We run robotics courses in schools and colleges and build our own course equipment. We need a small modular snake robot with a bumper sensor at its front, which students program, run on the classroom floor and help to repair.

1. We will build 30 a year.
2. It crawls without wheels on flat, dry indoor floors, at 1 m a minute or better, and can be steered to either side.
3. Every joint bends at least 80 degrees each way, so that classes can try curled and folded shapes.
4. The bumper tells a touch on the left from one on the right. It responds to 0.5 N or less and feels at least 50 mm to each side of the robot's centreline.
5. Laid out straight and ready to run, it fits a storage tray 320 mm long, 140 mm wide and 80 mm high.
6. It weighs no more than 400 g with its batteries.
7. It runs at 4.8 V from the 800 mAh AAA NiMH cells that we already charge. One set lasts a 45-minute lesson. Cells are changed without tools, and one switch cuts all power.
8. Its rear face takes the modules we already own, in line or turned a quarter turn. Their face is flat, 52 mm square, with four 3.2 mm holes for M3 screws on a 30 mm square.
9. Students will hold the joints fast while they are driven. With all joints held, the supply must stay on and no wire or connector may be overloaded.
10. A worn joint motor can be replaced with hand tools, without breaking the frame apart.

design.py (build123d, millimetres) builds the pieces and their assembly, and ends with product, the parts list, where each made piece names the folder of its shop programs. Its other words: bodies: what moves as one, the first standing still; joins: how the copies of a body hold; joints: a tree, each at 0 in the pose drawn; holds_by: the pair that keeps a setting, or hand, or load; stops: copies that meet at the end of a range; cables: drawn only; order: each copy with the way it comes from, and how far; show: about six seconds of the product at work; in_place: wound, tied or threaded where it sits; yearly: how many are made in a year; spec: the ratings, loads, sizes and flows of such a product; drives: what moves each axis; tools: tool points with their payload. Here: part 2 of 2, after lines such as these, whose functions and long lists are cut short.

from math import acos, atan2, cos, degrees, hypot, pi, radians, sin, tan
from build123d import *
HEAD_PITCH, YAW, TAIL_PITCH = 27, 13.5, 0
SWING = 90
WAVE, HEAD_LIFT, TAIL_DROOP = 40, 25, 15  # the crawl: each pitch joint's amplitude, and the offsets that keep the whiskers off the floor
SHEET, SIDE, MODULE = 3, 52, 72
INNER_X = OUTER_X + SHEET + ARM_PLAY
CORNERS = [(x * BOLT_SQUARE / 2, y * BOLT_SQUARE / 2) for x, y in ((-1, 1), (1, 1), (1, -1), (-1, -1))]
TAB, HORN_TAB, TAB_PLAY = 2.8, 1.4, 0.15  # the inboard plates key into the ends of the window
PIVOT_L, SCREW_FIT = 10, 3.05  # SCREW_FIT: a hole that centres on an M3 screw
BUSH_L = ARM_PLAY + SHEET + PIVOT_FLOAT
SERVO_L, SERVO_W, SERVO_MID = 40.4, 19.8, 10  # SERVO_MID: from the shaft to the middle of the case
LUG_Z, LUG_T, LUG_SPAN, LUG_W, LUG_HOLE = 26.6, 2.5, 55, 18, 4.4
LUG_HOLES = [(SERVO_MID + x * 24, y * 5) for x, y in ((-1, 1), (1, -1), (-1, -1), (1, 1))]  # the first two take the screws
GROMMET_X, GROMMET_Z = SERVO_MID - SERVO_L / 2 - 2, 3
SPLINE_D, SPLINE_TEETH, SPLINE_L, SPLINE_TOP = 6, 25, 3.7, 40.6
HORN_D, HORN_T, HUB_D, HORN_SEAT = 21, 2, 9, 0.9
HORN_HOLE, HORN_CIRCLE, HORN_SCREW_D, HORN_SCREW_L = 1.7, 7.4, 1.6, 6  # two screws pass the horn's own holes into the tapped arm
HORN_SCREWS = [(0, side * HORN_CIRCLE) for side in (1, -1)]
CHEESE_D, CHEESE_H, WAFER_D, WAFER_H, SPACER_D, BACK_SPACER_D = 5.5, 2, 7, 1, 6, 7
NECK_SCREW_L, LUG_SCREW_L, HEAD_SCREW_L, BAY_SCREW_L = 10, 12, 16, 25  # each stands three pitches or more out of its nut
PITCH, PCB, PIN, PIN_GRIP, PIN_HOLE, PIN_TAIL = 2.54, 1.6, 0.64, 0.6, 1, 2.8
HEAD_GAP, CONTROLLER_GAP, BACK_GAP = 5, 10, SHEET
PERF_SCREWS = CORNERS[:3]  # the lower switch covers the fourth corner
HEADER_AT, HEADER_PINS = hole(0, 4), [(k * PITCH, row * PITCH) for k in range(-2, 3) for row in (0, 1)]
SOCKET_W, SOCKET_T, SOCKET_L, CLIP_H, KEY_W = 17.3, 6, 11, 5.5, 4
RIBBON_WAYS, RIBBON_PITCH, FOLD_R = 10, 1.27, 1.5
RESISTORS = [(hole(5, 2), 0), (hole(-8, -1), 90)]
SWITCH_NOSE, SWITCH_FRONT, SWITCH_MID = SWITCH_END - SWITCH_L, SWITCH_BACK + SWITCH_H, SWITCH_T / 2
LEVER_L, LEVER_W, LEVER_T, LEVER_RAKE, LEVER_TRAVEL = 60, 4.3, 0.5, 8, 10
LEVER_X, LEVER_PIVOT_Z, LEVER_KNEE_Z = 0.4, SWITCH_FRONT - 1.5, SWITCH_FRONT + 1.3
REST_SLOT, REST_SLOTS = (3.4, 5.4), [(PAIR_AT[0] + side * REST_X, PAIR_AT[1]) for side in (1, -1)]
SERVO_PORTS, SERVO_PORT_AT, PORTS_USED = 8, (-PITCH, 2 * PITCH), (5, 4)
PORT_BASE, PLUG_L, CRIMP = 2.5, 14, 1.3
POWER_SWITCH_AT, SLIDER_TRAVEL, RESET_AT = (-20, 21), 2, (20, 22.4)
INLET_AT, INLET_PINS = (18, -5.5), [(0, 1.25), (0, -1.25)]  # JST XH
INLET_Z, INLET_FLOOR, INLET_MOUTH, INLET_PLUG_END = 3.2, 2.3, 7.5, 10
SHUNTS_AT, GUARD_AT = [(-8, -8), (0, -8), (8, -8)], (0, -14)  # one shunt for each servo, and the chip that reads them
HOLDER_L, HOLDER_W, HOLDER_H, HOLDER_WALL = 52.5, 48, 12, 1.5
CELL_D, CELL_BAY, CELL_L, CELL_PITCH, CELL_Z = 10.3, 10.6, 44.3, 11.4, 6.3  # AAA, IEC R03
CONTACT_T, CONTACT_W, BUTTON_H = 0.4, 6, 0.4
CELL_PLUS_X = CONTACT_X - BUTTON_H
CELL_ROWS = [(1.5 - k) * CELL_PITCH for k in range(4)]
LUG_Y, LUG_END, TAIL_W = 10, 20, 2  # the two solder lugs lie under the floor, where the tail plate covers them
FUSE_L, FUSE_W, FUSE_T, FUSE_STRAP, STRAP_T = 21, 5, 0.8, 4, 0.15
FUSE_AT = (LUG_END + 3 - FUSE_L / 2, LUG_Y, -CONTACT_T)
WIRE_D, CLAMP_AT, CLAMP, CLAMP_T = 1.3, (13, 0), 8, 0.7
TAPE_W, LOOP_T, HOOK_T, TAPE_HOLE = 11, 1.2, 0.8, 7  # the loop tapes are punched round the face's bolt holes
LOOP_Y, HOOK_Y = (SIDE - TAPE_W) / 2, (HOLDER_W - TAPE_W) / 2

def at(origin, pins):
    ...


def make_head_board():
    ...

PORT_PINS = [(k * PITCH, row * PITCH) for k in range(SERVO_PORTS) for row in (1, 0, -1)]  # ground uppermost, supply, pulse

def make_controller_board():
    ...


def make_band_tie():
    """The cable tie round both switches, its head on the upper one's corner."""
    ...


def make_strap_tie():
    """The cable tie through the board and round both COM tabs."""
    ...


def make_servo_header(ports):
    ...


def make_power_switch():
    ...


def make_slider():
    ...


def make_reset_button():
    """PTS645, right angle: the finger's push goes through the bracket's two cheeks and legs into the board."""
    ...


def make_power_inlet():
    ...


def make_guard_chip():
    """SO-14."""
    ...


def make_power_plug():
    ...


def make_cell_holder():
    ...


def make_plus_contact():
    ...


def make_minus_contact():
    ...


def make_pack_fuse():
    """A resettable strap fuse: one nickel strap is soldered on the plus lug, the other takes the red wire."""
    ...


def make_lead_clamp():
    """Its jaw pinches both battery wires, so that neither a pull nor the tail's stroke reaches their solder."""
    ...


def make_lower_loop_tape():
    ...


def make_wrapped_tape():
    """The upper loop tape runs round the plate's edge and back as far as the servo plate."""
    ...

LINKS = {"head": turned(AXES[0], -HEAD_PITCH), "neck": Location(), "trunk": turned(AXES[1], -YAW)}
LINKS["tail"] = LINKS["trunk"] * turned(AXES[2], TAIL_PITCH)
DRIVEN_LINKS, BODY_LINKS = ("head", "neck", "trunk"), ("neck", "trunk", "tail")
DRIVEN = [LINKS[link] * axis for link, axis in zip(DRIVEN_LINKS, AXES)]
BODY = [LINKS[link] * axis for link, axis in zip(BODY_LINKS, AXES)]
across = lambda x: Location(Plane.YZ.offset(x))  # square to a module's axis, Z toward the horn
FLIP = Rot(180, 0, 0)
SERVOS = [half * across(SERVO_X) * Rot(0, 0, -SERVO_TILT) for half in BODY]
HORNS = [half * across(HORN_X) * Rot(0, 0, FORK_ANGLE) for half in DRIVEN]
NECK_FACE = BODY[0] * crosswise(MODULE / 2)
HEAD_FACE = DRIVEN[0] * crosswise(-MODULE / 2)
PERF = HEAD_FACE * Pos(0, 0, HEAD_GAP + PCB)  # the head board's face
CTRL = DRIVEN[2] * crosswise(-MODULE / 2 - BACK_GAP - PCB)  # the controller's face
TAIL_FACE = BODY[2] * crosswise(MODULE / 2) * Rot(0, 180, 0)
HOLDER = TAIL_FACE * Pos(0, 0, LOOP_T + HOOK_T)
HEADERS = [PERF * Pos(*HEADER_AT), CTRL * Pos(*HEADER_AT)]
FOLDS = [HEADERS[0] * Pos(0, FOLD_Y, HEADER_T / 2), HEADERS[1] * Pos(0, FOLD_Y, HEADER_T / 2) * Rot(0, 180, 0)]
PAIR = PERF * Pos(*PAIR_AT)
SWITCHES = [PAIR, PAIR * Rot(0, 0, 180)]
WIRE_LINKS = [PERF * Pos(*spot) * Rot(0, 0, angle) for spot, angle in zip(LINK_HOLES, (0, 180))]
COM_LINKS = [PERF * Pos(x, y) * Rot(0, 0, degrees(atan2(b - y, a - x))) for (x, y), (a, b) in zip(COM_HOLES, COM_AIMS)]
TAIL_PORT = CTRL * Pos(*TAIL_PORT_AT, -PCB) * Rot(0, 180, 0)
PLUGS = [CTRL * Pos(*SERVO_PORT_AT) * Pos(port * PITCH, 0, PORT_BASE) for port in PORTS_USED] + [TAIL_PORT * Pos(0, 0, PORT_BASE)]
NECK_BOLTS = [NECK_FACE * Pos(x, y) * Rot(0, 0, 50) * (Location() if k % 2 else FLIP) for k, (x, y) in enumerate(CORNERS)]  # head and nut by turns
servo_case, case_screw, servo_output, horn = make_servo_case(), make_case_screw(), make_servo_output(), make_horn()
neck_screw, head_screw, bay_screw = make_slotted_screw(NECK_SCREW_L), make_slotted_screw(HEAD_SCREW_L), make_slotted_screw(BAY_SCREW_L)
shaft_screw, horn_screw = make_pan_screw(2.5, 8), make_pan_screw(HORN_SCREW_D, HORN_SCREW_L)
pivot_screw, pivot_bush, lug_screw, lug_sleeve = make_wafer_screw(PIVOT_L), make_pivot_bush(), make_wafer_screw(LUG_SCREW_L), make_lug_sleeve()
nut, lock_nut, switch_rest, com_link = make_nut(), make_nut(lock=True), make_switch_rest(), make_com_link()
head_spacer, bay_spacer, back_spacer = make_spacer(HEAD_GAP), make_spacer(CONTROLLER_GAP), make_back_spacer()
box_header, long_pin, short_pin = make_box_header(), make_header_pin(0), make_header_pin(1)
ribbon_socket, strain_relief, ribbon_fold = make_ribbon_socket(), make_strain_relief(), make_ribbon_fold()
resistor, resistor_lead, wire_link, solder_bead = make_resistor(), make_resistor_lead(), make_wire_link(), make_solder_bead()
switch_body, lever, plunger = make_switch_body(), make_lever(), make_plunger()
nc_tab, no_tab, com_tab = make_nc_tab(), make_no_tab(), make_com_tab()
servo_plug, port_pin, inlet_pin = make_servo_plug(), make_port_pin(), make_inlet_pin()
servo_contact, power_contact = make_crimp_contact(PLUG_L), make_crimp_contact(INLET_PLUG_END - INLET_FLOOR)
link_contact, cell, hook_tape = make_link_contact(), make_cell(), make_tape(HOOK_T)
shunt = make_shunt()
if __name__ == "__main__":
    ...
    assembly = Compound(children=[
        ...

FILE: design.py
        *[servo * Pos(x, y, LUG_Z + LUG_T) * lug_screw for servo in SERVOS for x, y in LUG_HOLES[:2]],  # Lug screw
        *[servo * Pos(x, y, LUG_Z - SHEET) * FLIP * lock_nut for servo in SERVOS for x, y in LUG_HOLES[:2]],  # Lug nut
        *[place * horn for place in HORNS],  # Horn
        *[place * Pos(0, 0, HORN_SEAT) * shaft_screw for place in HORNS],  # Shaft screw
        *[place * Pos(x, y, HORN_T) * horn_screw for place in HORNS for x, y in HORN_SCREWS],  # Horn screw
        *[half * across(INNER_X + SHEET - WAFER_H) * pivot_screw for half in BODY],  # Pivot screw
        *[half * across(INNER_X) * FLIP * pivot_bush for half in BODY],  # Pivot bush
        *[half * across(INNER_X - BUSH_L) * FLIP * lock_nut for half in BODY],  # Pivot nut
        *[bolt * Pos(0, 0, SHEET) * neck_screw for bolt in NECK_BOLTS],  # Neck screw
        *[bolt * Pos(0, 0, -SHEET) * FLIP * Rot(0, 0, -10) * nut for bolt in NECK_BOLTS],  # Neck nut
        CTRL * Pos(0, 0, -PCB) * make_controller_board(),  # Controller board-1
        *[CTRL * Pos(x, y) * bay_spacer for x, y in CORNERS],  # Bay spacer
        *[CTRL * Pos(x, y, CONTROLLER_GAP + SHEET) * bay_screw for x, y in CORNERS],  # Bay screw
        *[CTRL * Pos(x, y, -PCB - BACK_GAP) * back_spacer for x, y in CORNERS],  # Back spacer
        *[CTRL * Pos(x, y, -PCB - BACK_GAP - SHEET) * FLIP * Rot(0, 0, 30) * nut for x, y in CORNERS],  # Bay nut
        CTRL * Pos(*SERVO_PORT_AT) * make_servo_header(SERVO_PORTS),  # Servo header-1
        *[CTRL * Pos(*spot) * port_pin for spot in at(SERVO_PORT_AT, PORT_PINS)],  # Servo header pin
        TAIL_PORT * make_servo_header(1),  # Tail header-1
        *[TAIL_PORT * Pos(*spot) * port_pin for spot in PORT_PINS[:3]],  # Tail header pin
        *[plug * servo_plug for plug in PLUGS],  # Servo plug
        *[plug * Pos(0, y) * servo_contact for plug in PLUGS for _, y in PORT_PINS[:3]],  # Servo plug contact
        CTRL * Pos(*POWER_SWITCH_AT) * make_power_switch(),  # Power switch-1
        CTRL * Pos(*POWER_SWITCH_AT) * Pos(-SLIDER_TRAVEL / 2, 0) * make_slider(),  # Power slider-1
        CTRL * Pos(*RESET_AT) * make_reset_button(),  # Reset button-1
        *[CTRL * Pos(*spot) * shunt for spot in SHUNTS_AT],  # Current shunt
        CTRL * Pos(*GUARD_AT) * make_guard_chip(),  # Guard chip-1
        CTRL * Pos(*INLET_AT) * make_power_inlet(),  # Power inlet-1
        *[CTRL * Pos(*spot) * inlet_pin for spot in at(INLET_AT, INLET_PINS)],  # Power inlet pin
        CTRL * Pos(*INLET_AT) * make_power_plug(),  # Power plug-1
        *[CTRL * Pos(x + INLET_FLOOR, y, INLET_Z) * Rot(0, 90, 0) * power_contact for x, y in at(INLET_AT, INLET_PINS)],  # Power plug contact
        PERF * Pos(0, 0, -PCB) * make_head_board(),  # Head board-1
        *[HEAD_FACE * Pos(x, y) * head_spacer for x, y in PERF_SCREWS],  # Head spacer
        *[PERF * Pos(x, y) * Rot(0, 0, 10 + 80 * k) * head_screw for k, (x, y) in enumerate(PERF_SCREWS)],  # Head screw
        *[HEAD_FACE * Pos(x, y, -SHEET) * FLIP * lock_nut for x, y in PERF_SCREWS],  # Head nut
        *[place * box_header for place in HEADERS],  # Box header
        *[place * Pos(x, 0) * long_pin for place in HEADERS for x, y in HEADER_PINS[::2]],  # Long header pin
        *[place * Pos(x, 0) * short_pin for place in HEADERS for x, y in HEADER_PINS[::2]],  # Short header pin
        *[place * ribbon_socket for place in HEADERS],  # Ribbon socket
        *[place * strain_relief for place in HEADERS],  # Strain relief
        *[place * ribbon_fold for place in FOLDS],  # Ribbon end
        *[PERF * Pos(*spot) * Rot(0, 0, angle) * resistor for spot, angle in RESISTORS],  # Resistor
        *[PERF * Pos(*spot) * Rot(0, 0, angle + end) * resistor_lead for spot, angle in RESISTORS for end in (0, 180)],  # Resistor lead
        *[PERF * Pos(*spot) * across(-SHEET / 2) * switch_rest for spot in REST_SLOTS],  # Switch rest
        *[place * switch_body for place in SWITCHES],  # Whisker switch
        *[place * nc_tab for place in SWITCHES],  # NC tab
        *[place * no_tab for place in SWITCHES],  # NO tab
        *[place * com_tab for place in SWITCHES],  # COM tab
        *[place * lever for place in SWITCHES],  # Whisker lever
        *[place * plunger for place in SWITCHES],  # Plunger
        *[place * wire_link for place in WIRE_LINKS],  # Wire link
        *[place * com_link for place in COM_LINKS],  # COM link
        *[place * solder_bead for place in WIRE_LINKS],  # Solder bead
        PAIR * make_band_tie(),  # Band tie-1
        PAIR * make_strap_tie(),  # Strap tie-1
        TAIL_FACE * Pos(0, LOOP_Y) * make_wrapped_tape(),  # Upper loop tape-1
        TAIL_FACE * Pos(0, -HOOK_Y) * make_lower_loop_tape(),  # Lower loop tape-1
        *[TAIL_FACE * Pos(0, side * HOOK_Y, LOOP_T) * hook_tape for side in (1, -1)],  # Hook tape
        HOLDER * make_cell_holder(),  # Cell holder-1
        *[HOLDER * Pos(0, k * CELL_PITCH, CELL_Z) * Rot(0, 180 * k, 0) * Pos(0, 0, -CELL_Z) * link_contact for k in (1, 0, -1)],  # Link contact
        HOLDER * make_plus_contact(),  # Plus contact-1
        HOLDER * make_minus_contact(),  # Minus contact-1
        HOLDER * Pos(*FUSE_AT) * make_pack_fuse(),  # Pack fuse-1
        HOLDER * Pos(*CLAMP_AT) * make_lead_clamp(),  # Lead clamp-1
        *[HOLDER * Pos(0, y, CELL_Z) * Rot(0, 90 * (-1) ** k, 0) * Pos(0, 0, CELL_PLUS_X - CELL_L) * cell for k, y in enumerate(CELL_ROWS)],  # Cell
    ])


# ================================================================ Cables

def point(place, x=0, y=0, z=0):
    return (place * Pos(x, y, z)).position


def way(place, x=0, y=0, z=0):
    return (point(place, x, y, z) - point(place)).normalized()


def listed(vector):
    return [round(v, 4) for v in vector]


def on(link, *spots):
    """Stations of a cable on a link, placed as in the straight chain: (x, y, z), and after it the way across the cable where that is set."""
    return [(link, point(LINKS[link], *spot[:3]), way(LINKS[link], *spot[3:]) if spot[3:] else None) for spot in spots]


def strands(stations, leave, arrive, d, finishes, end_pitch):
    """The wires of a flat cable, side by side along its stations; at the end they fan out to their plug's pitch."""
    steps = [b[1] - a[1] for a, b in zip(stations, stations[1:])]
    ways = [leave, *[(a / a.dot(a) + b / b.dot(b)).normalized() for a, b in zip(steps, steps[1:])], arrive]
    wires, side = [[] for _ in finishes], None
    for n, ((link, spot, given), along) in enumerate(zip(stations, ways)):
        side = given or side
        side = (side - along * side.dot(along)).normalized()
        pitch = {0: end_pitch, 1: (d + end_pitch) / 2}.get(len(stations) - 1 - n, d)
        for k, wire in enumerate(wires):
            wire.append([link, listed(spot + side * (pitch * (k - (len(wires) - 1) / 2))), listed(along)])
    return [{"d": d, "finish": finish, "through": wire} for finish, wire in zip(finishes, wires)]


def servo_lead(k, *stations):
    start = (BODY_LINKS[k], point(SERVOS[k], GROMMET_X, 0, GROMMET_Z), way(SERVOS[k], y=1))
    end = ("trunk", point(PLUGS[k], z=PLUG_L), way(PLUGS[k], y=-1))
    return strands([start, *stations, end], way(SERVOS[k], x=-1), way(PLUGS[k], z=-1), 1.2, ["black plastic", "#c0282d plastic", "white plastic"], PITCH)


def twisted_pair(stations, starts, ends, arrive, d=WIRE_D, lay=24):
    """Two wires, each from its own first stations, wound round a curve through the common ones; they part again for their terminals."""
    curve = Edge.make_spline([spot for _, spot, _ in stations])
    count = round(curve.length / lay * 4)
    wires = [list(start) for start in starts]
    for n in range(count + 1):
        spot, along = curve.position_at(n / count), curve.tangent_at(n / count)
        link = min(stations, key=lambda station: (station[1] - spot).length)[0]
        out = along.cross(way(LINKS["trunk"], 0.6, 1, 0)).normalized()
        for k, wire in enumerate(wires):
            radial = out.rotate(Axis((0, 0, 0), along), 90 * n + 180 * k) * (d / 2)
            wire.append([link, listed(spot + radial), listed((along + along.cross(radial) * (2 * pi / lay)).normalized())])
    return [{"d": d, "finish": finish, "through": wire + [["trunk", listed(end), listed(arrive)]]} for wire, end, finish in zip(wires, ends, ("#c0282d plastic", "black plastic"))]


def under_holder(terminal, side, turn):
    """A battery wire from its terminal, round a half turn at X = turn, through the clamp and out between holder and tail plate."""
    (x, y), lane, z = terminal, CLAMP_AT[1] + side * WIRE_D / 2, -CLAMP_T - WIRE_D / 2
    r = abs(y - lane) / 2
    path = [((x, y, -CONTACT_T - STRAP_T - WIRE_D / 2), (-1, 0, 0)), ((turn, y, z), (-1, 0, 0)), ((turn - r, (y + lane) / 2, z), (0, -side, 0)), ((turn, lane, z), (1, 0, 0)),
            ((CLAMP_AT[0] + CLAMP / 2, lane, z), (1, 0, 0)), ((HOLDER_L / 2, lane - 7, -(LOOP_T + HOOK_T) / 2), (1, -0.9, -0.1)),
            ((HOLDER_L / 2 + 5, lane - 11.5, -6), (0.25, -0.15, -1))]
    return [["tail", listed(point(HOLDER, *spot)), listed(way(HOLDER, *along))] for spot, along in path]


# The ribbon's slack hangs in a bight along the yaw servo's flank and turns with it, inside the circle that the neck plates leave free and
# clear of the servo plate; it pays out when the head dips and the neck turns left. From there the ribbon rises through the inner arm's notch
RIBBON = strands(
    [("head", point(FOLDS[0], 0, FOLD_R, -SOCKET_T / 2), way(FOLDS[0], x=1)),
     *on("neck", (-0.5, -42, 66.5, 1, 0, 0), (-0.5, -22, 62, 1, 0, -0.1), (-3.2, -14.5, 50, 1, 0, -0.1), (-7.5, -14, 37, 1, -0.2, -0.2), (-11.8, -5, 31, 1, 0.1, 0), (-12.5, 4, 30.5, 1, -0.1, 0)),
     *on("trunk", (-15.5, 17, 27.5, 1, -0.55, 0), (-14.5, 20.5, 16.5, 1, -0.8, 0), (-10, 27.5, 10, 1, -1, 0.15), (-7.2, 33.5, 16.5, 1, -1, 0.1), (-9.4, 35, 26, 1, -1, 0.2),
         (-13, 36.5, 40.4, 1, -0.8, 0.1), (-12, 42.2, 47.3, 1, -0.5, 0.05), (-8.4, 51.8, 46.2, 1, -0.43, 0.03), (-5, 59.1, 50.2, 1, -0.4, 0.04), (-2.2, 66, 56.2, 1, -0.15, -0.1)),
     ("trunk", point(FOLDS[1], 0, FOLD_R, -SOCKET_T / 2), way(FOLDS[1], x=-1))],
    way(FOLDS[0], z=-1), way(FOLDS[1], z=1), RIBBON_PITCH, ["#c0404c plastic"] + ["#b4b8b6 plastic"] * (RIBBON_WAYS - 1), RIBBON_PITCH)
UPRIGHT = (0, 0, -1)  # a lead on edge, its black wire uppermost
SERVO_LEADS = [
    *servo_lead(0, *on("neck", (-13, -53, 45), (-3, -60, 43), (8, -58.5, 43), (14, -48, 46), (15.5, -33, 43), (19.5, -20, 32), (27, -11, 23.5), (32, -2, 18), (28, 8, 15), (17, 11, 14.5)),
                *on("trunk", (3, 16, 16), (-6, 24.5, 22.5), (-15, 31, 25.5), (-25, 35, 27), (-29, 45, 37), (-22.5, 54.5, 41, *UPRIGHT), (-15.5, 62.5, 36.5, *UPRIGHT), (-7, 66, 34.5, *UPRIGHT),
                    (-1, 60.5, 37), (4, 55.8, 35.5), (9.2, 58, 32, *UPRIGHT))),
    *servo_lead(1, *on("trunk", (18.5, 19, 41.5), (11, 13.5, 38), (-2, 19, 36), (-14.5, 31.5, 35.5), (-26, 37, 37.5), (-35.3, 47.5, 35.5), (-31, 55.5, 29), (-19, 61, 30, *UPRIGHT), (-8, 66.7, 26, *UPRIGHT),
                       (-2.8, 60.4, 24.7), (2.2, 57.7, 26.5), (6.6, 60.2, 29.3, *UPRIGHT))),
    *servo_lead(2, *on("tail", (-11, 108, 47), (-4.5, 111, 54), (-8, 119, 58.5), (-15, 126, 52), (-15, 134, 44), (-6, 137, 44.5), (-1.5, 129, 51), (-1, 117, 53), (1, 107, 48.5)),
                *on("trunk", (3, 107.5, 40), (-3.5, 106, 32.5, *UPRIGHT))),
]
POWER_LEAD = twisted_pair(
    [*on("tail", (-31, 147, 20), (-28.5, 140, 32), (-21, 124, 53), (-8, 112, 63.5)), *on("trunk", (5, 104, 65), (18, 96, 61.5), (27, 89, 54), (32, 85, 42), (34, 81.5, 28))],
    [under_holder((FUSE_AT[0] - (FUSE_L - FUSE_STRAP) / 2, LUG_Y), 1, 1), under_holder((LUG_END + 1, -LUG_Y), -1, 7)],
    [point(CTRL, INLET_AT[0] + INLET_PLUG_END, INLET_AT[1] + y, INLET_Z) for _, y in INLET_PINS], way(CTRL, x=-1))


# ================================================================ Product

def copies(piece, *numbers):
    return [f"{piece}-{n}" for n in numbers]


def each(piece, count, k=0):
    """The k-th set of so many copies."""
    return copies(piece, *range(k * count + 1, (k + 1) * count + 1))


def put(names, place=None, x=0, y=0, z=0, travel=30):
    """A step: what goes in, and from which way of a frame."""
    step = {"put": names if isinstance(names, list) else [names]}
    return {**step, "from": listed(way(place, x, y, z)), "travel": travel} if place else step


def driven_half(k):
    return [f"{piece}-{k + 1}" for piece in ("Driven end plate", "Outer arm", "Horn arm", "Servo output", "Horn", "Shaft screw")] + each("Horn screw", 2, k)


def servo_unit(k):
    return [f"Servo case-{k + 1}", *each("Servo case screw", 4, k)]


def body_half(k):
    singles = [f"{piece}-{k + 1}" for piece in ("Body end plate", "Servo plate", "Pivot screw", "Pivot bush", "Pivot nut")]
    return [INNER_ARMS[k], *singles, *servo_unit(k), *each("Lug sleeve", 2, k), *each("Lug screw", 2, k), *each("Lug nut", 2, k)]


def header_unit(k):
    return [f"Box header-{k + 1}", *each("Long header pin", 5, k), *each("Short header pin", 5, k)]


def socket_unit(k):
    return [f"{piece}-{k + 1}" for piece in ("Ribbon socket", "Strain relief", "Ribbon end")]


def switch_unit(k):
    return [f"{piece}-{k + 1}" for piece in ("Whisker switch", "NC tab", "NO tab", "COM tab")]


def whisker(k):
    return [f"Whisker lever-{k + 1}", f"Plunger-{k + 1}"]


def resistor_unit(k):
    return [f"Resistor-{k + 1}", *each("Resistor lead", 2, k)]


def driven_frame(k):
    """The outer arm is cemented on the bench, in a square jig that holds it flush with its end plate's edges, and left to cure."""
    return {"group": f"driven frame {k + 1}", "steps": [put(f"Driven end plate-{k + 1}"), put(f"Outer arm-{k + 1}", DRIVEN[k], y=1)]}


def body_plates(k):
    """These two key into the end plate's window; a square jig holds pivot hole and notch in line while they cure."""
    return [put(INNER_ARMS[k], BODY[k], y=-1), put(f"Servo plate-{k + 1}", BODY[k], y=-1)]


def pin_steps(k):
    return [put(f"Pivot screw-{k + 1}", BODY[k], x=1, travel=60), put(f"Pivot bush-{k + 1}", BODY[k], x=-1)]


def nest(group, k, side):
    """The outer arm slips over the bush; side: -1 if the driven half is the one that comes, 1 if the body half."""
    return {"put": [group], "path": [listed(way(BODY[k], x=side) * 9), listed(way(DRIVEN[k], y=side) * 60)]}


def joint_steps(k):
    """The pivot is drawn tight for good while a driver reaches its screw; then the servo covers the head, pushed home in its notch. Pivot and lug screws
    take 0.15 N m over their nuts' drag. The horn arm keys into the window, and the horn holds it while its cement cures.
    To change a servo: unplug it, take off horn and lug screws, set the joint to 75 deg and slide it out."""
    n, servo, half = k + 1, SERVOS[k], DRIVEN[k]
    slide = {"put": [*servo_unit(k), f"Servo output-{n}"], "path": [listed(way(servo, y=-1) * SERVO_W), listed(way(servo, x=1) * 60)]}
    nuts = [{"put": [nut], "path": [listed(way(servo, z=-1) * 7.5), listed(way(BODY[k], z=side) * 40)]} for nut, side in zip(each("Lug nut", 2, k), (1, -1))]
    arm = {"put": [f"Horn arm-{n}"], "path": [listed(way(half, y=1) * (HORN_TAB + 0.1)), listed(way(half, x=1) * 30)]}
    return [put(f"Pivot nut-{n}", half, x=-1), slide, put(each("Lug sleeve", 2, k), servo, z=1), put(each("Lug screw", 2, k), servo, z=1), *nuts,
            arm, put(f"Horn-{n}", half, x=1), put([f"Shaft screw-{n}", *each("Horn screw", 2, k)], half, x=1)]


def plug_step(k, side):
    """A servo's plug goes in through an open side of the module, and then through the window."""
    return {"put": SERVO_PLUGS[k], "path": [listed(way(PLUGS[k], z=1) * (11 if k < 2 else 6.5)), listed(side * 40)]}


def switch_steps(k):
    """Both links are soldered to their tabs first, and then find their holes in the board, whose back is still open to the iron."""
    steps = [put(switch_unit(k) + whisker(k)), put(f"Wire link-{k + 1}", SWITCHES[k], y=1), put(f"Solder bead-{k + 1}", SWITCHES[k], y=-1),
             put(f"COM link-{k + 1}", SWITCHES[k], y=1)]
    return [{"group": f"switch {k + 1}", "steps": steps}, put(f"@switch {k + 1}", PERF, z=1)]


def hinge(name, k, on_link, moves, sense, angle):
    return {"name": name, "type": "hinge", "on": on_link, "moves": moves, "at": listed(point(BODY[k])), "axis": listed(way(BODY[k], x=sense)), "range": [-SWING - angle, SWING - angle]}


def plate(folder):
    return {"folder": folder, "material": "acrylic", "finish": "#0d0d0f plastic"}


def bought(name, finish, material, grams=None, **more):
    return {"bought": name, "finish": finish, "material": material, **({"grams": grams} if grams else {}), **more}


def screw(name, length):
    return bought(name, "zinc steel", "bolt steel 23MnB4", threads=[{"male": True, "d": 3, "pitch": 0.5, "from": [0, 0, 0], "to": [0, 0, -length]}])


def slotted(length, more=""):
    return screw(f"ISO1207 M3x{length} slotted cheese head screw{more}", length)


def wafer(length):
    return screw(f"wafer head screw M3x{length}, cross recess", length)


SERVO = "standard hobby servo S3003, 4.8 V 0.7 A, 0.31 N m, with its gears, potentiometer and driver"
SWITCH = "snap-action microswitch V3, 59.4 mm lever, 0.15 N"
BOX_HEADER = "IDC box header 2 x 5, 2.54 mm, right angle"
RIBBON_LEAD = "10-way ribbon lead with IDC sockets and strain reliefs"
RESISTOR = "axial resistor 4k7 0.25 W"
SLIDE_SWITCH = "slide switch SPDT 3 A, right angle"
PIN_HEADER, PIN_STRIP, SERVO_PLUG = "pin header 3 x 8, 2.54 mm, 3 A", "pin header 1 x 3, 2.54 mm, 3 A", "3-way plug connector, keyed J type, 3 A"
XH_HEADER, XH_PLUG = "JST XH header, 2-way, 3 A, right angle", "JST XH plug, 2-way, 3 A"
CELL_HOLDER = "cell holder 4 x AAA, flat, with contacts"
TAPE = "self-adhesive hook-and-loop tape, 11 mm"
PATCH = " with nylon locking patch"  # liquid threadlocker would craze the acrylic
BLACK, BRASS, TIN = "black plastic", "brass", "zinc steel"
WHISKERS = ("right whisker", "left whisker")
INNER_ARMS = ("Inner arm-1", "Notched inner arm-1", "Inner arm-2")
HOLDER_UNIT = ["Cell holder-1", *each("Link contact", 3), "Plus contact-1", "Minus contact-1"]
LOOP_TAPES = ["Upper loop tape-1", "Lower loop tape-1"]
SERVO_HEADER = ["Servo header-1", *each("Servo header pin", len(PORT_PINS))]
TAIL_HEADER = ["Tail header-1", *each("Tail header pin", 3)]
PORTS = [each("Servo header pin", 3, port) for port in PORTS_USED] + [TAIL_HEADER[1:]]
SERVO_PLUGS = [[f"Servo plug-{k + 1}", *each("Servo plug contact", 3, k)] for k in range(3)]
POWER_INLET, POWER_PLUG = ["Power inlet-1", *each("Power inlet pin", 2)], ["Power plug-1", *each("Power plug contact", 2)]
GUARD = [*each("Current shunt", 3), "Guard chip-1"]

product = {
    "name": "Modular snake robot with bumper whiskers",
    "yearly": 30,
    "pieces": {
        "Driven end plate": plate("driven_end_plate"),
        "Body end plate": plate("body_end_plate"),
        "Outer arm": plate("outer_arm"),
        "Inner arm": plate("inner_arm"),
        "Notched inner arm": plate("notched_inner_arm"),
        "Horn arm": plate("horn_arm"),
        "Servo plate": plate("servo_plate"),
        "Switch rest": plate("switch_rest"),
        "Controller board": {"folder": "controller_board", "material": "FR4", "finish": "#1f5a38 plastic"},
        "Head board": {"folder": "head_board", "material": "FR4", "finish": "#86a877 plastic"},
        "Wire link": {"folder": "wire_link", "material": "copper", "finish": "tin"},
        "COM link": {"folder": "com_link", "material": "copper", "finish": "tin"},
        "Pivot bush": {"folder": "pivot_bush", "material": "brass C360", "finish": BRASS},
        "Lug sleeve": {"folder": "lug_sleeve", "material": "brass C360", "finish": BRASS},
        "Servo case": bought(SERVO, BLACK, "ABS", 34),
        "Servo case screw": bought(SERVO, TIN, "cold-heading steel C10C", 0.5),
        "Servo output": bought(SERVO, "white plastic", "PA6", 1, threads=[{"male": False, "d": 2.5, "pitch": 0.45, "from": [0, 0, SPLINE_TOP], "to": [0, 0, SPLINE_TOP - 8]}]),
        "Horn": bought("round servo horn 21 mm, 25-tooth spline", BLACK, "PA6", 1),
        "Shaft screw": {"bought": "ISO7045 M2.5x8"},
        "Horn screw": {"bought": f"ISO7045 M{HORN_SCREW_D}x{HORN_SCREW_L}"},
        "Pivot screw": wafer(PIVOT_L),  # it ends flush with its lock nut
        "Lug screw": wafer(LUG_SCREW_L),
        "Neck screw": slotted(NECK_SCREW_L, PATCH),
        "Head screw": slotted(HEAD_SCREW_L),
        "Bay screw": slotted(BAY_SCREW_L, PATCH),
        **{name: {"bought": "ISO4032 M3", "finish": TIN} for name in ("Neck nut", "Bay nut")},
        **{name: {"bought": "ISO10511 M3", "finish": TIN} for name in ("Pivot nut", "Lug nut", "Head nut")},
        "Head spacer": bought("nylon spacer 6 x 3.2 x 5", BLACK, "PA6"),
        "Bay spacer": bought("nylon spacer 6 x 3.2 x 10", BLACK, "PA6"),
        "Back spacer": plate("back_spacer"),
        "Servo header": bought(PIN_HEADER, BLACK, "PBT-GF30", 0.6),
        "Servo header pin": bought(PIN_HEADER, BRASS, "brass C260"),
        "Tail header": bought(PIN_STRIP, BLACK, "PBT-GF30", 0.1),
        "Tail header pin": bought(PIN_STRIP, BRASS, "brass C260"),
        "Servo plug": bought(SERVO_PLUG, BLACK, "PA6", 0.2),
        "Servo plug contact": bought(SERVO_PLUG, TIN, "phosphor bronze", 0.07),
        "Power switch": bought(SLIDE_SWITCH, "white plastic", "PA6", 0.7),
        "Power slider": bought(SLIDE_SWITCH, "#d0392f plastic", "PA6", 0.1),
        "Reset button": bought("tactile button 6 x 6, right angle, PTS645", "stainless steel", "PA6", 0.5),
        "Current shunt": bought("chip resistor 0.1 ohm 1 W, 2512", BLACK, "bakelite", 0.04),
        "Guard chip": bought("microcontroller PIC16F684, SO-14", BLACK, "bakelite", 0.15),
        "Power inlet": bought(XH_HEADER, "white plastic", "PA6", 0.2),
        "Power inlet pin": bought(XH_HEADER, TIN, "brass C260"),
        "Power plug": bought(XH_PLUG, "white plastic", "PA6", 0.2),
        "Power plug contact": bought(XH_PLUG, TIN, "phosphor bronze", 0.07),
        "Box header": bought(BOX_HEADER, "#232328 plastic", "PBT-GF30", 1.1),
        "Long header pin": bought(BOX_HEADER, BRASS, "brass C260"),
        "Short header pin": bought(BOX_HEADER, BRASS, "brass C260"),
        "Ribbon socket": bought(RIBBON_LEAD, "#2b2f38 plastic", "PBT-GF30", 1.3),
        "Strain relief": bought(RIBBON_LEAD, "#2b2f38 plastic", "PBT-GF30", 0.4),
        "Ribbon end": bought(RIBBON_LEAD, "#b4b8b6 plastic", "PVC", 0.4),
        "Resistor": bought(RESISTOR, "#c9ac82 paint", "bakelite", 0.15),
        "Resistor lead": bought(RESISTOR, TIN, "copper"),
        "Whisker switch": bought(SWITCH, "#aebcc6 plastic", "PBT-GF30", 5),
        "NC tab": bought(SWITCH, BRASS, "brass C260"),
        "NO tab": bought(SWITCH, BRASS, "brass C260"),
        "COM tab": bought(SWITCH, BRASS, "brass C260"),
        "Whisker lever": bought(SWITCH, "stainless steel", "stainless spring steel 301"),
        "Plunger": bought(SWITCH, BLACK, "PBT-GF30"),
        "Solder bead": bought("tin solder", TIN, "zinc"),
        "Band tie": bought("cable tie 3.6 x 140", BLACK, "PA6"),
        "Strap tie": bought("cable tie 2.4 x 100", BLACK, "PA6"),
        "Upper loop tape": bought(TAPE, "#18181a felt", "felt"),
        "Lower loop tape": bought(TAPE, "#18181a felt", "felt"),
        "Hook tape": bought(TAPE, BLACK, "PA6"),
        "Cell holder": bought(CELL_HOLDER, "#26282a plastic", "ABS", 8),
        "Link contact": bought(CELL_HOLDER, TIN, "spring steel", 0.5),
        "Plus contact": bought(CELL_HOLDER, TIN, "spring steel", 0.25),
        "Minus contact": bought(CELL_HOLDER, TIN, "spring steel", 0.3),
        "Pack fuse": bought("resettable strap fuse PTC 2.6 A 15 V", TIN, "nickel silver", 0.3),
        "Lead clamp": bought("self-adhesive cable clamp 8 x 8", BLACK, "PA6"),
        "Cell": {"bought": "CELL AAA", "grams": 12},  # NiMH, 1.2 V 800 mAh
    },
    "bodies": {
        "trunk": [*body_half(1), *driven_half(2), "Controller board-1", "Power switch-1", "Reset button-1", *GUARD, *header_unit(1), *socket_unit(1),
                  *SERVO_HEADER, *TAIL_HEADER, *sum(SERVO_PLUGS, []), *POWER_INLET, *POWER_PLUG, *each("Bay spacer", 4), *each("Bay screw", 4), *each("Back spacer", 4), *each("Bay nut", 4)],
        "neck": [*body_half(0), *driven_half(1), *each("Neck screw", 4), *each("Neck nut", 4)],
        "head": [*driven_half(0), "Head board-1", *each("Head spacer", 3), *each("Head screw", 3), *each("Head nut", 3), *header_unit(0), *socket_unit(0),
                 *resistor_unit(0), *resistor_unit(1), *switch_unit(0), *switch_unit(1), *each("Switch rest", 2), *each("Wire link", 2), *each("COM link", 2), *each("Solder bead", 2), "Band tie-1", "Strap tie-1"],
        "tail": [*body_half(2), *LOOP_TAPES, *each("Hook tape", 2), *HOLDER_UNIT, "Pack fuse-1", "Lead clamp-1", *each("Cell", 4)],
        WHISKERS[0]: whisker(0),
        WHISKERS[1]: whisker(1),
        "slider": ["Power slider-1"],
    },
    "joins": [
        *[[f"{arm}-{n}", f"Driven end plate-{n}", "glue"] for n in (1, 2, 3) for arm in ("Outer arm", "Horn arm")],
        *[[arm, f"Body end plate-{n}", "glue"] for n, inner in enumerate(INNER_ARMS, 1) for arm in (inner, f"Servo plate-{n}")],
        *[[part, "Controller board-1", "solder"] for part in ("Power switch-1", "Reset button-1", *GUARD, *SERVO_HEADER[1:], *TAIL_HEADER[1:], *POWER_INLET[1:], *header_unit(1)[1:])],
        *[[part, "Head board-1", "solder"] for part in (*header_unit(0)[1:], *each("Resistor lead", 4), *each("COM link", 2), *each("Wire link", 2))],
        *[[f"{part}-{n}", f"NO tab-{n}", "solder"] for part in ("Wire link", "Solder bead") for n in (1, 2)],
        *[[f"COM link-{n}", f"COM tab-{n}", "solder"] for n in (1, 2)],
        *[[rest, part, "glue"] for rest in each("Switch rest", 2) for part in ("Head board-1", *each("Whisker switch", 2))],
        ["Pack fuse-1", "Plus contact-1", "solder"],
        *[[f"Ribbon socket-{k + 1}", pin, "press"] for k in (0, 1) for pin in header_unit(k)[1:]],
        *[[*pair, "press"] for plug, port in zip(SERVO_PLUGS, PORTS) for pair in zip(plug[1:], port)],
        *[[*pair, "press"] for pair in zip(POWER_PLUG[1:], POWER_INLET[1:])],
        *[[tie, f"{part}-{n}", "tie"] for tie, part in (("Band tie-1", "Whisker switch"), ("Strap tie-1", "COM tab")) for n in (1, 2)],
        *[[tape, "Body end plate-3", "glue"] for tape in LOOP_TAPES],
        *[[part, "Cell holder-1", "glue"] for part in (*each("Hook tape", 2), "Lead clamp-1")],
        *[[cell, "Cell holder-1", "snap"] for cell in each("Cell", 4)],
    ],

    "joints": [
        hinge("yaw", 1, "trunk", "neck", 1, YAW),
        hinge("head pitch", 0, "neck", "head", -1, HEAD_PITCH),
        hinge("tail pitch", 2, "trunk", "tail", 1, TAIL_PITCH),
        *[{"name": name, "type": "hinge", "on": "head", "moves": name, "at": listed(point(place, LEVER_X, SWITCH_MID, LEVER_PIVOT_Z)), "axis": listed(way(place, y=-1)),
           "range": [0, LEVER_TRAVEL], "holds_by": [f"Whisker switch-{k + 1}", f"Whisker lever-{k + 1}"]} for k, (name, place) in enumerate(zip(WHISKERS, SWITCHES))],
        {"name": "power switch", "type": "slide", "on": "trunk", "moves": "slider", "at": listed(point(CTRL, *POWER_SWITCH_AT)), "axis": listed(way(CTRL, x=1)),
         "range": [0, SLIDER_TRAVEL], "holds_by": ["Power switch-1", "Power slider-1"]},
    ],
    "stops": [
        *[{"joint": name, "at": LEVER_TRAVEL, "between": [f"Whisker lever-{k + 1}", f"Whisker switch-{k + 1}"]} for k, name in enumerate(WHISKERS)],
        *[{"joint": "power switch", "at": end, "between": ["Power slider-1", "Power switch-1"]} for end in (0, SLIDER_TRAVEL)],
    ],
    # The peak is the servo's stall torque at 4.8 V; it bears about a third of that for good.
    "drives": [{"joint": name, "by": [f"Servo case-{k + 1}", f"Servo output-{k + 1}"], "rated": 0.1, "peak": 0.31, "speed": 260, "brake": False} for k, name in enumerate(("head pitch", "yaw", "tail pitch"))],
    "tools": [{"on": "Whisker switch-1", "at": listed(point(PAIR, z=SWITCH_FRONT)), "payload_kg": 0}],
    # Rails: VBAT, 4.8 V from four AAA NiMH cells (6 V on alkalines), 2.1 A with all three servos stalled, through a 2.6 A resettable fuse on the
    #   holder's plus lug, which guards the lead too, and by the twisted pair to the XH inlet.
    #   VSERVO: VBAT after the 3 A power switch, which is the only stop and cuts drives and logic alike; 470 uF.
    #   +3V3: VSERVO through a Schottky diode and a low-dropout regulator, 30 mA, with 47 uF of its own, for both PICs, the pulses and the head.
    # Motors: each servo holds its own driver and potentiometer; its three-wire lead (ground, VSERVO, pulse; 0.7 A) goes to the
    #   servo header: head pitch on port 6 (RB5), yaw on port 5 (RB4), tail pitch on the back header (RB0). There are no brakes and no fan.
    # Sensors: the whisker switches pull RA0 and RA4 to ground against 4k7 on the head board, through the 10-way ribbon.
    # Guard: a second PIC on +3V3, which the students' programs can't reach, reads a 0.1 ohm shunt in each servo's ground, 0.07 V at stall, and
    #   pulls a held servo's pulse line to ground; the pulses come to these three lines through 1k, so that the guard overrides them.
    "cables": [*RIBBON, *SERVO_LEADS, *POWER_LEAD],
    "order": [
        driven_frame(0), driven_frame(1), driven_frame(2), {"group": "body frame 2", "steps": [put("Body end plate-2"), *body_plates(1)]},
        {"group": "controller", "steps": [
            put("Controller board-1"), put(GUARD, CTRL, z=1), put(header_unit(1), CTRL, z=1), put(SERVO_HEADER, CTRL, z=1), put(["Power switch-1", "Power slider-1"], CTRL, z=1),
            put("Reset button-1", CTRL, z=1), put(POWER_INLET, CTRL, z=1), put(TAIL_HEADER, CTRL, z=-1)]},
        put("@body frame 2"), put(each("Bay screw", 4), CTRL, z=1), put(each("Bay spacer", 4), CTRL, z=-1), put("@controller", CTRL, z=-1), put(each("Back spacer", 4), CTRL, z=-1),
        put("@driven frame 3", CTRL, z=-1), put(each("Bay nut", 4), CTRL, z=-1), *pin_steps(1),
        {"group": "neck", "steps": [
            put("Body end plate-1"), put("@driven frame 2", NECK_FACE, z=-1),
            put(copies("Neck screw", 2, 4), NECK_FACE, z=1), put(copies("Neck screw", 1, 3), NECK_FACE, z=-1),
            put(copies("Neck nut", 2, 4), NECK_FACE, z=-1), put(copies("Neck nut", 1, 3), NECK_FACE, z=1), *body_plates(0), *pin_steps(0)]},
        nest("@neck", 1, -1), *joint_steps(1),
        {"group": "tail", "steps": [put("Body end plate-3"), *body_plates(2), *pin_steps(2)]},
        nest("@tail", 2, 1), *joint_steps(2),
        {"group": "head", "steps": [
            put("Head board-1"), put(header_unit(0), PERF, z=1), put(resistor_unit(0), PERF, z=1), put(resistor_unit(1), PERF, z=1), put(each("Head screw", 3), PERF, z=1),
            put(each("Switch rest", 2), PERF, z=1), *switch_steps(0), *switch_steps(1), {"put": ["Band tie-1", "Strap tie-1"], "in_place": "tied"},
            put(each("Head spacer", 3), PERF, z=-1), put("@driven frame 1", PERF, z=-1), put(each("Head nut", 3), PERF, z=-1)]},
        nest("@head", 0, -1), *joint_steps(0),
        plug_step(1, way(CTRL, x=1)), plug_step(0, way(CTRL, x=1)), plug_step(2, way(CTRL, y=1)),
        put(socket_unit(0), PERF, y=1), put(socket_unit(1), CTRL, y=1),
        put("Upper loop tape-1", TAIL_FACE, y=1), put("Lower loop tape-1", TAIL_FACE, z=1),
        {"group": "battery", "steps": [put(HOLDER_UNIT), put(["Pack fuse-1", "Lead clamp-1", *each("Hook tape", 2)], HOLDER, z=-1), put(each("Cell", 4), HOLDER, z=1)]},
        put("@battery", HOLDER, z=1), put(POWER_PLUG, CTRL, x=1),
    ],
    "show": [
        {"move": {"power switch": SLIDER_TRAVEL}, "seconds": 0.3},
        {"move": {"head pitch": -HEAD_PITCH, "yaw": -YAW, "tail pitch": WAVE - TAIL_DROOP}, "seconds": 0.7},
        {"move": {"head pitch": WAVE + HEAD_LIFT - HEAD_PITCH, "tail pitch": 0}, "seconds": 0.7},
        {"move": {"head pitch": -HEAD_PITCH, "tail pitch": WAVE - TAIL_DROOP}, "seconds": 0.7},
        {"move": {"right whisker": 8, "tail pitch": 0}, "seconds": 0.5},
        {"move": {"right whisker": 0, "head pitch": 70 - HEAD_PITCH, "yaw": -50 - YAW}, "seconds": 1},
        {"move": {"head pitch": -HEAD_PITCH, "left whisker": 8}, "seconds": 0.6},
        {"move": {"left whisker": 0, "yaw": 50 - YAW, "tail pitch": 60}, "seconds": 1},
        {"move": {"head pitch": 0, "yaw": 0, "tail pitch": 0}, "seconds": 0.7},
    ],
    "spec": {"grams": 345, "volts": 4.8, "mates": [["Body end plate-3", "holes 30"]]},
}
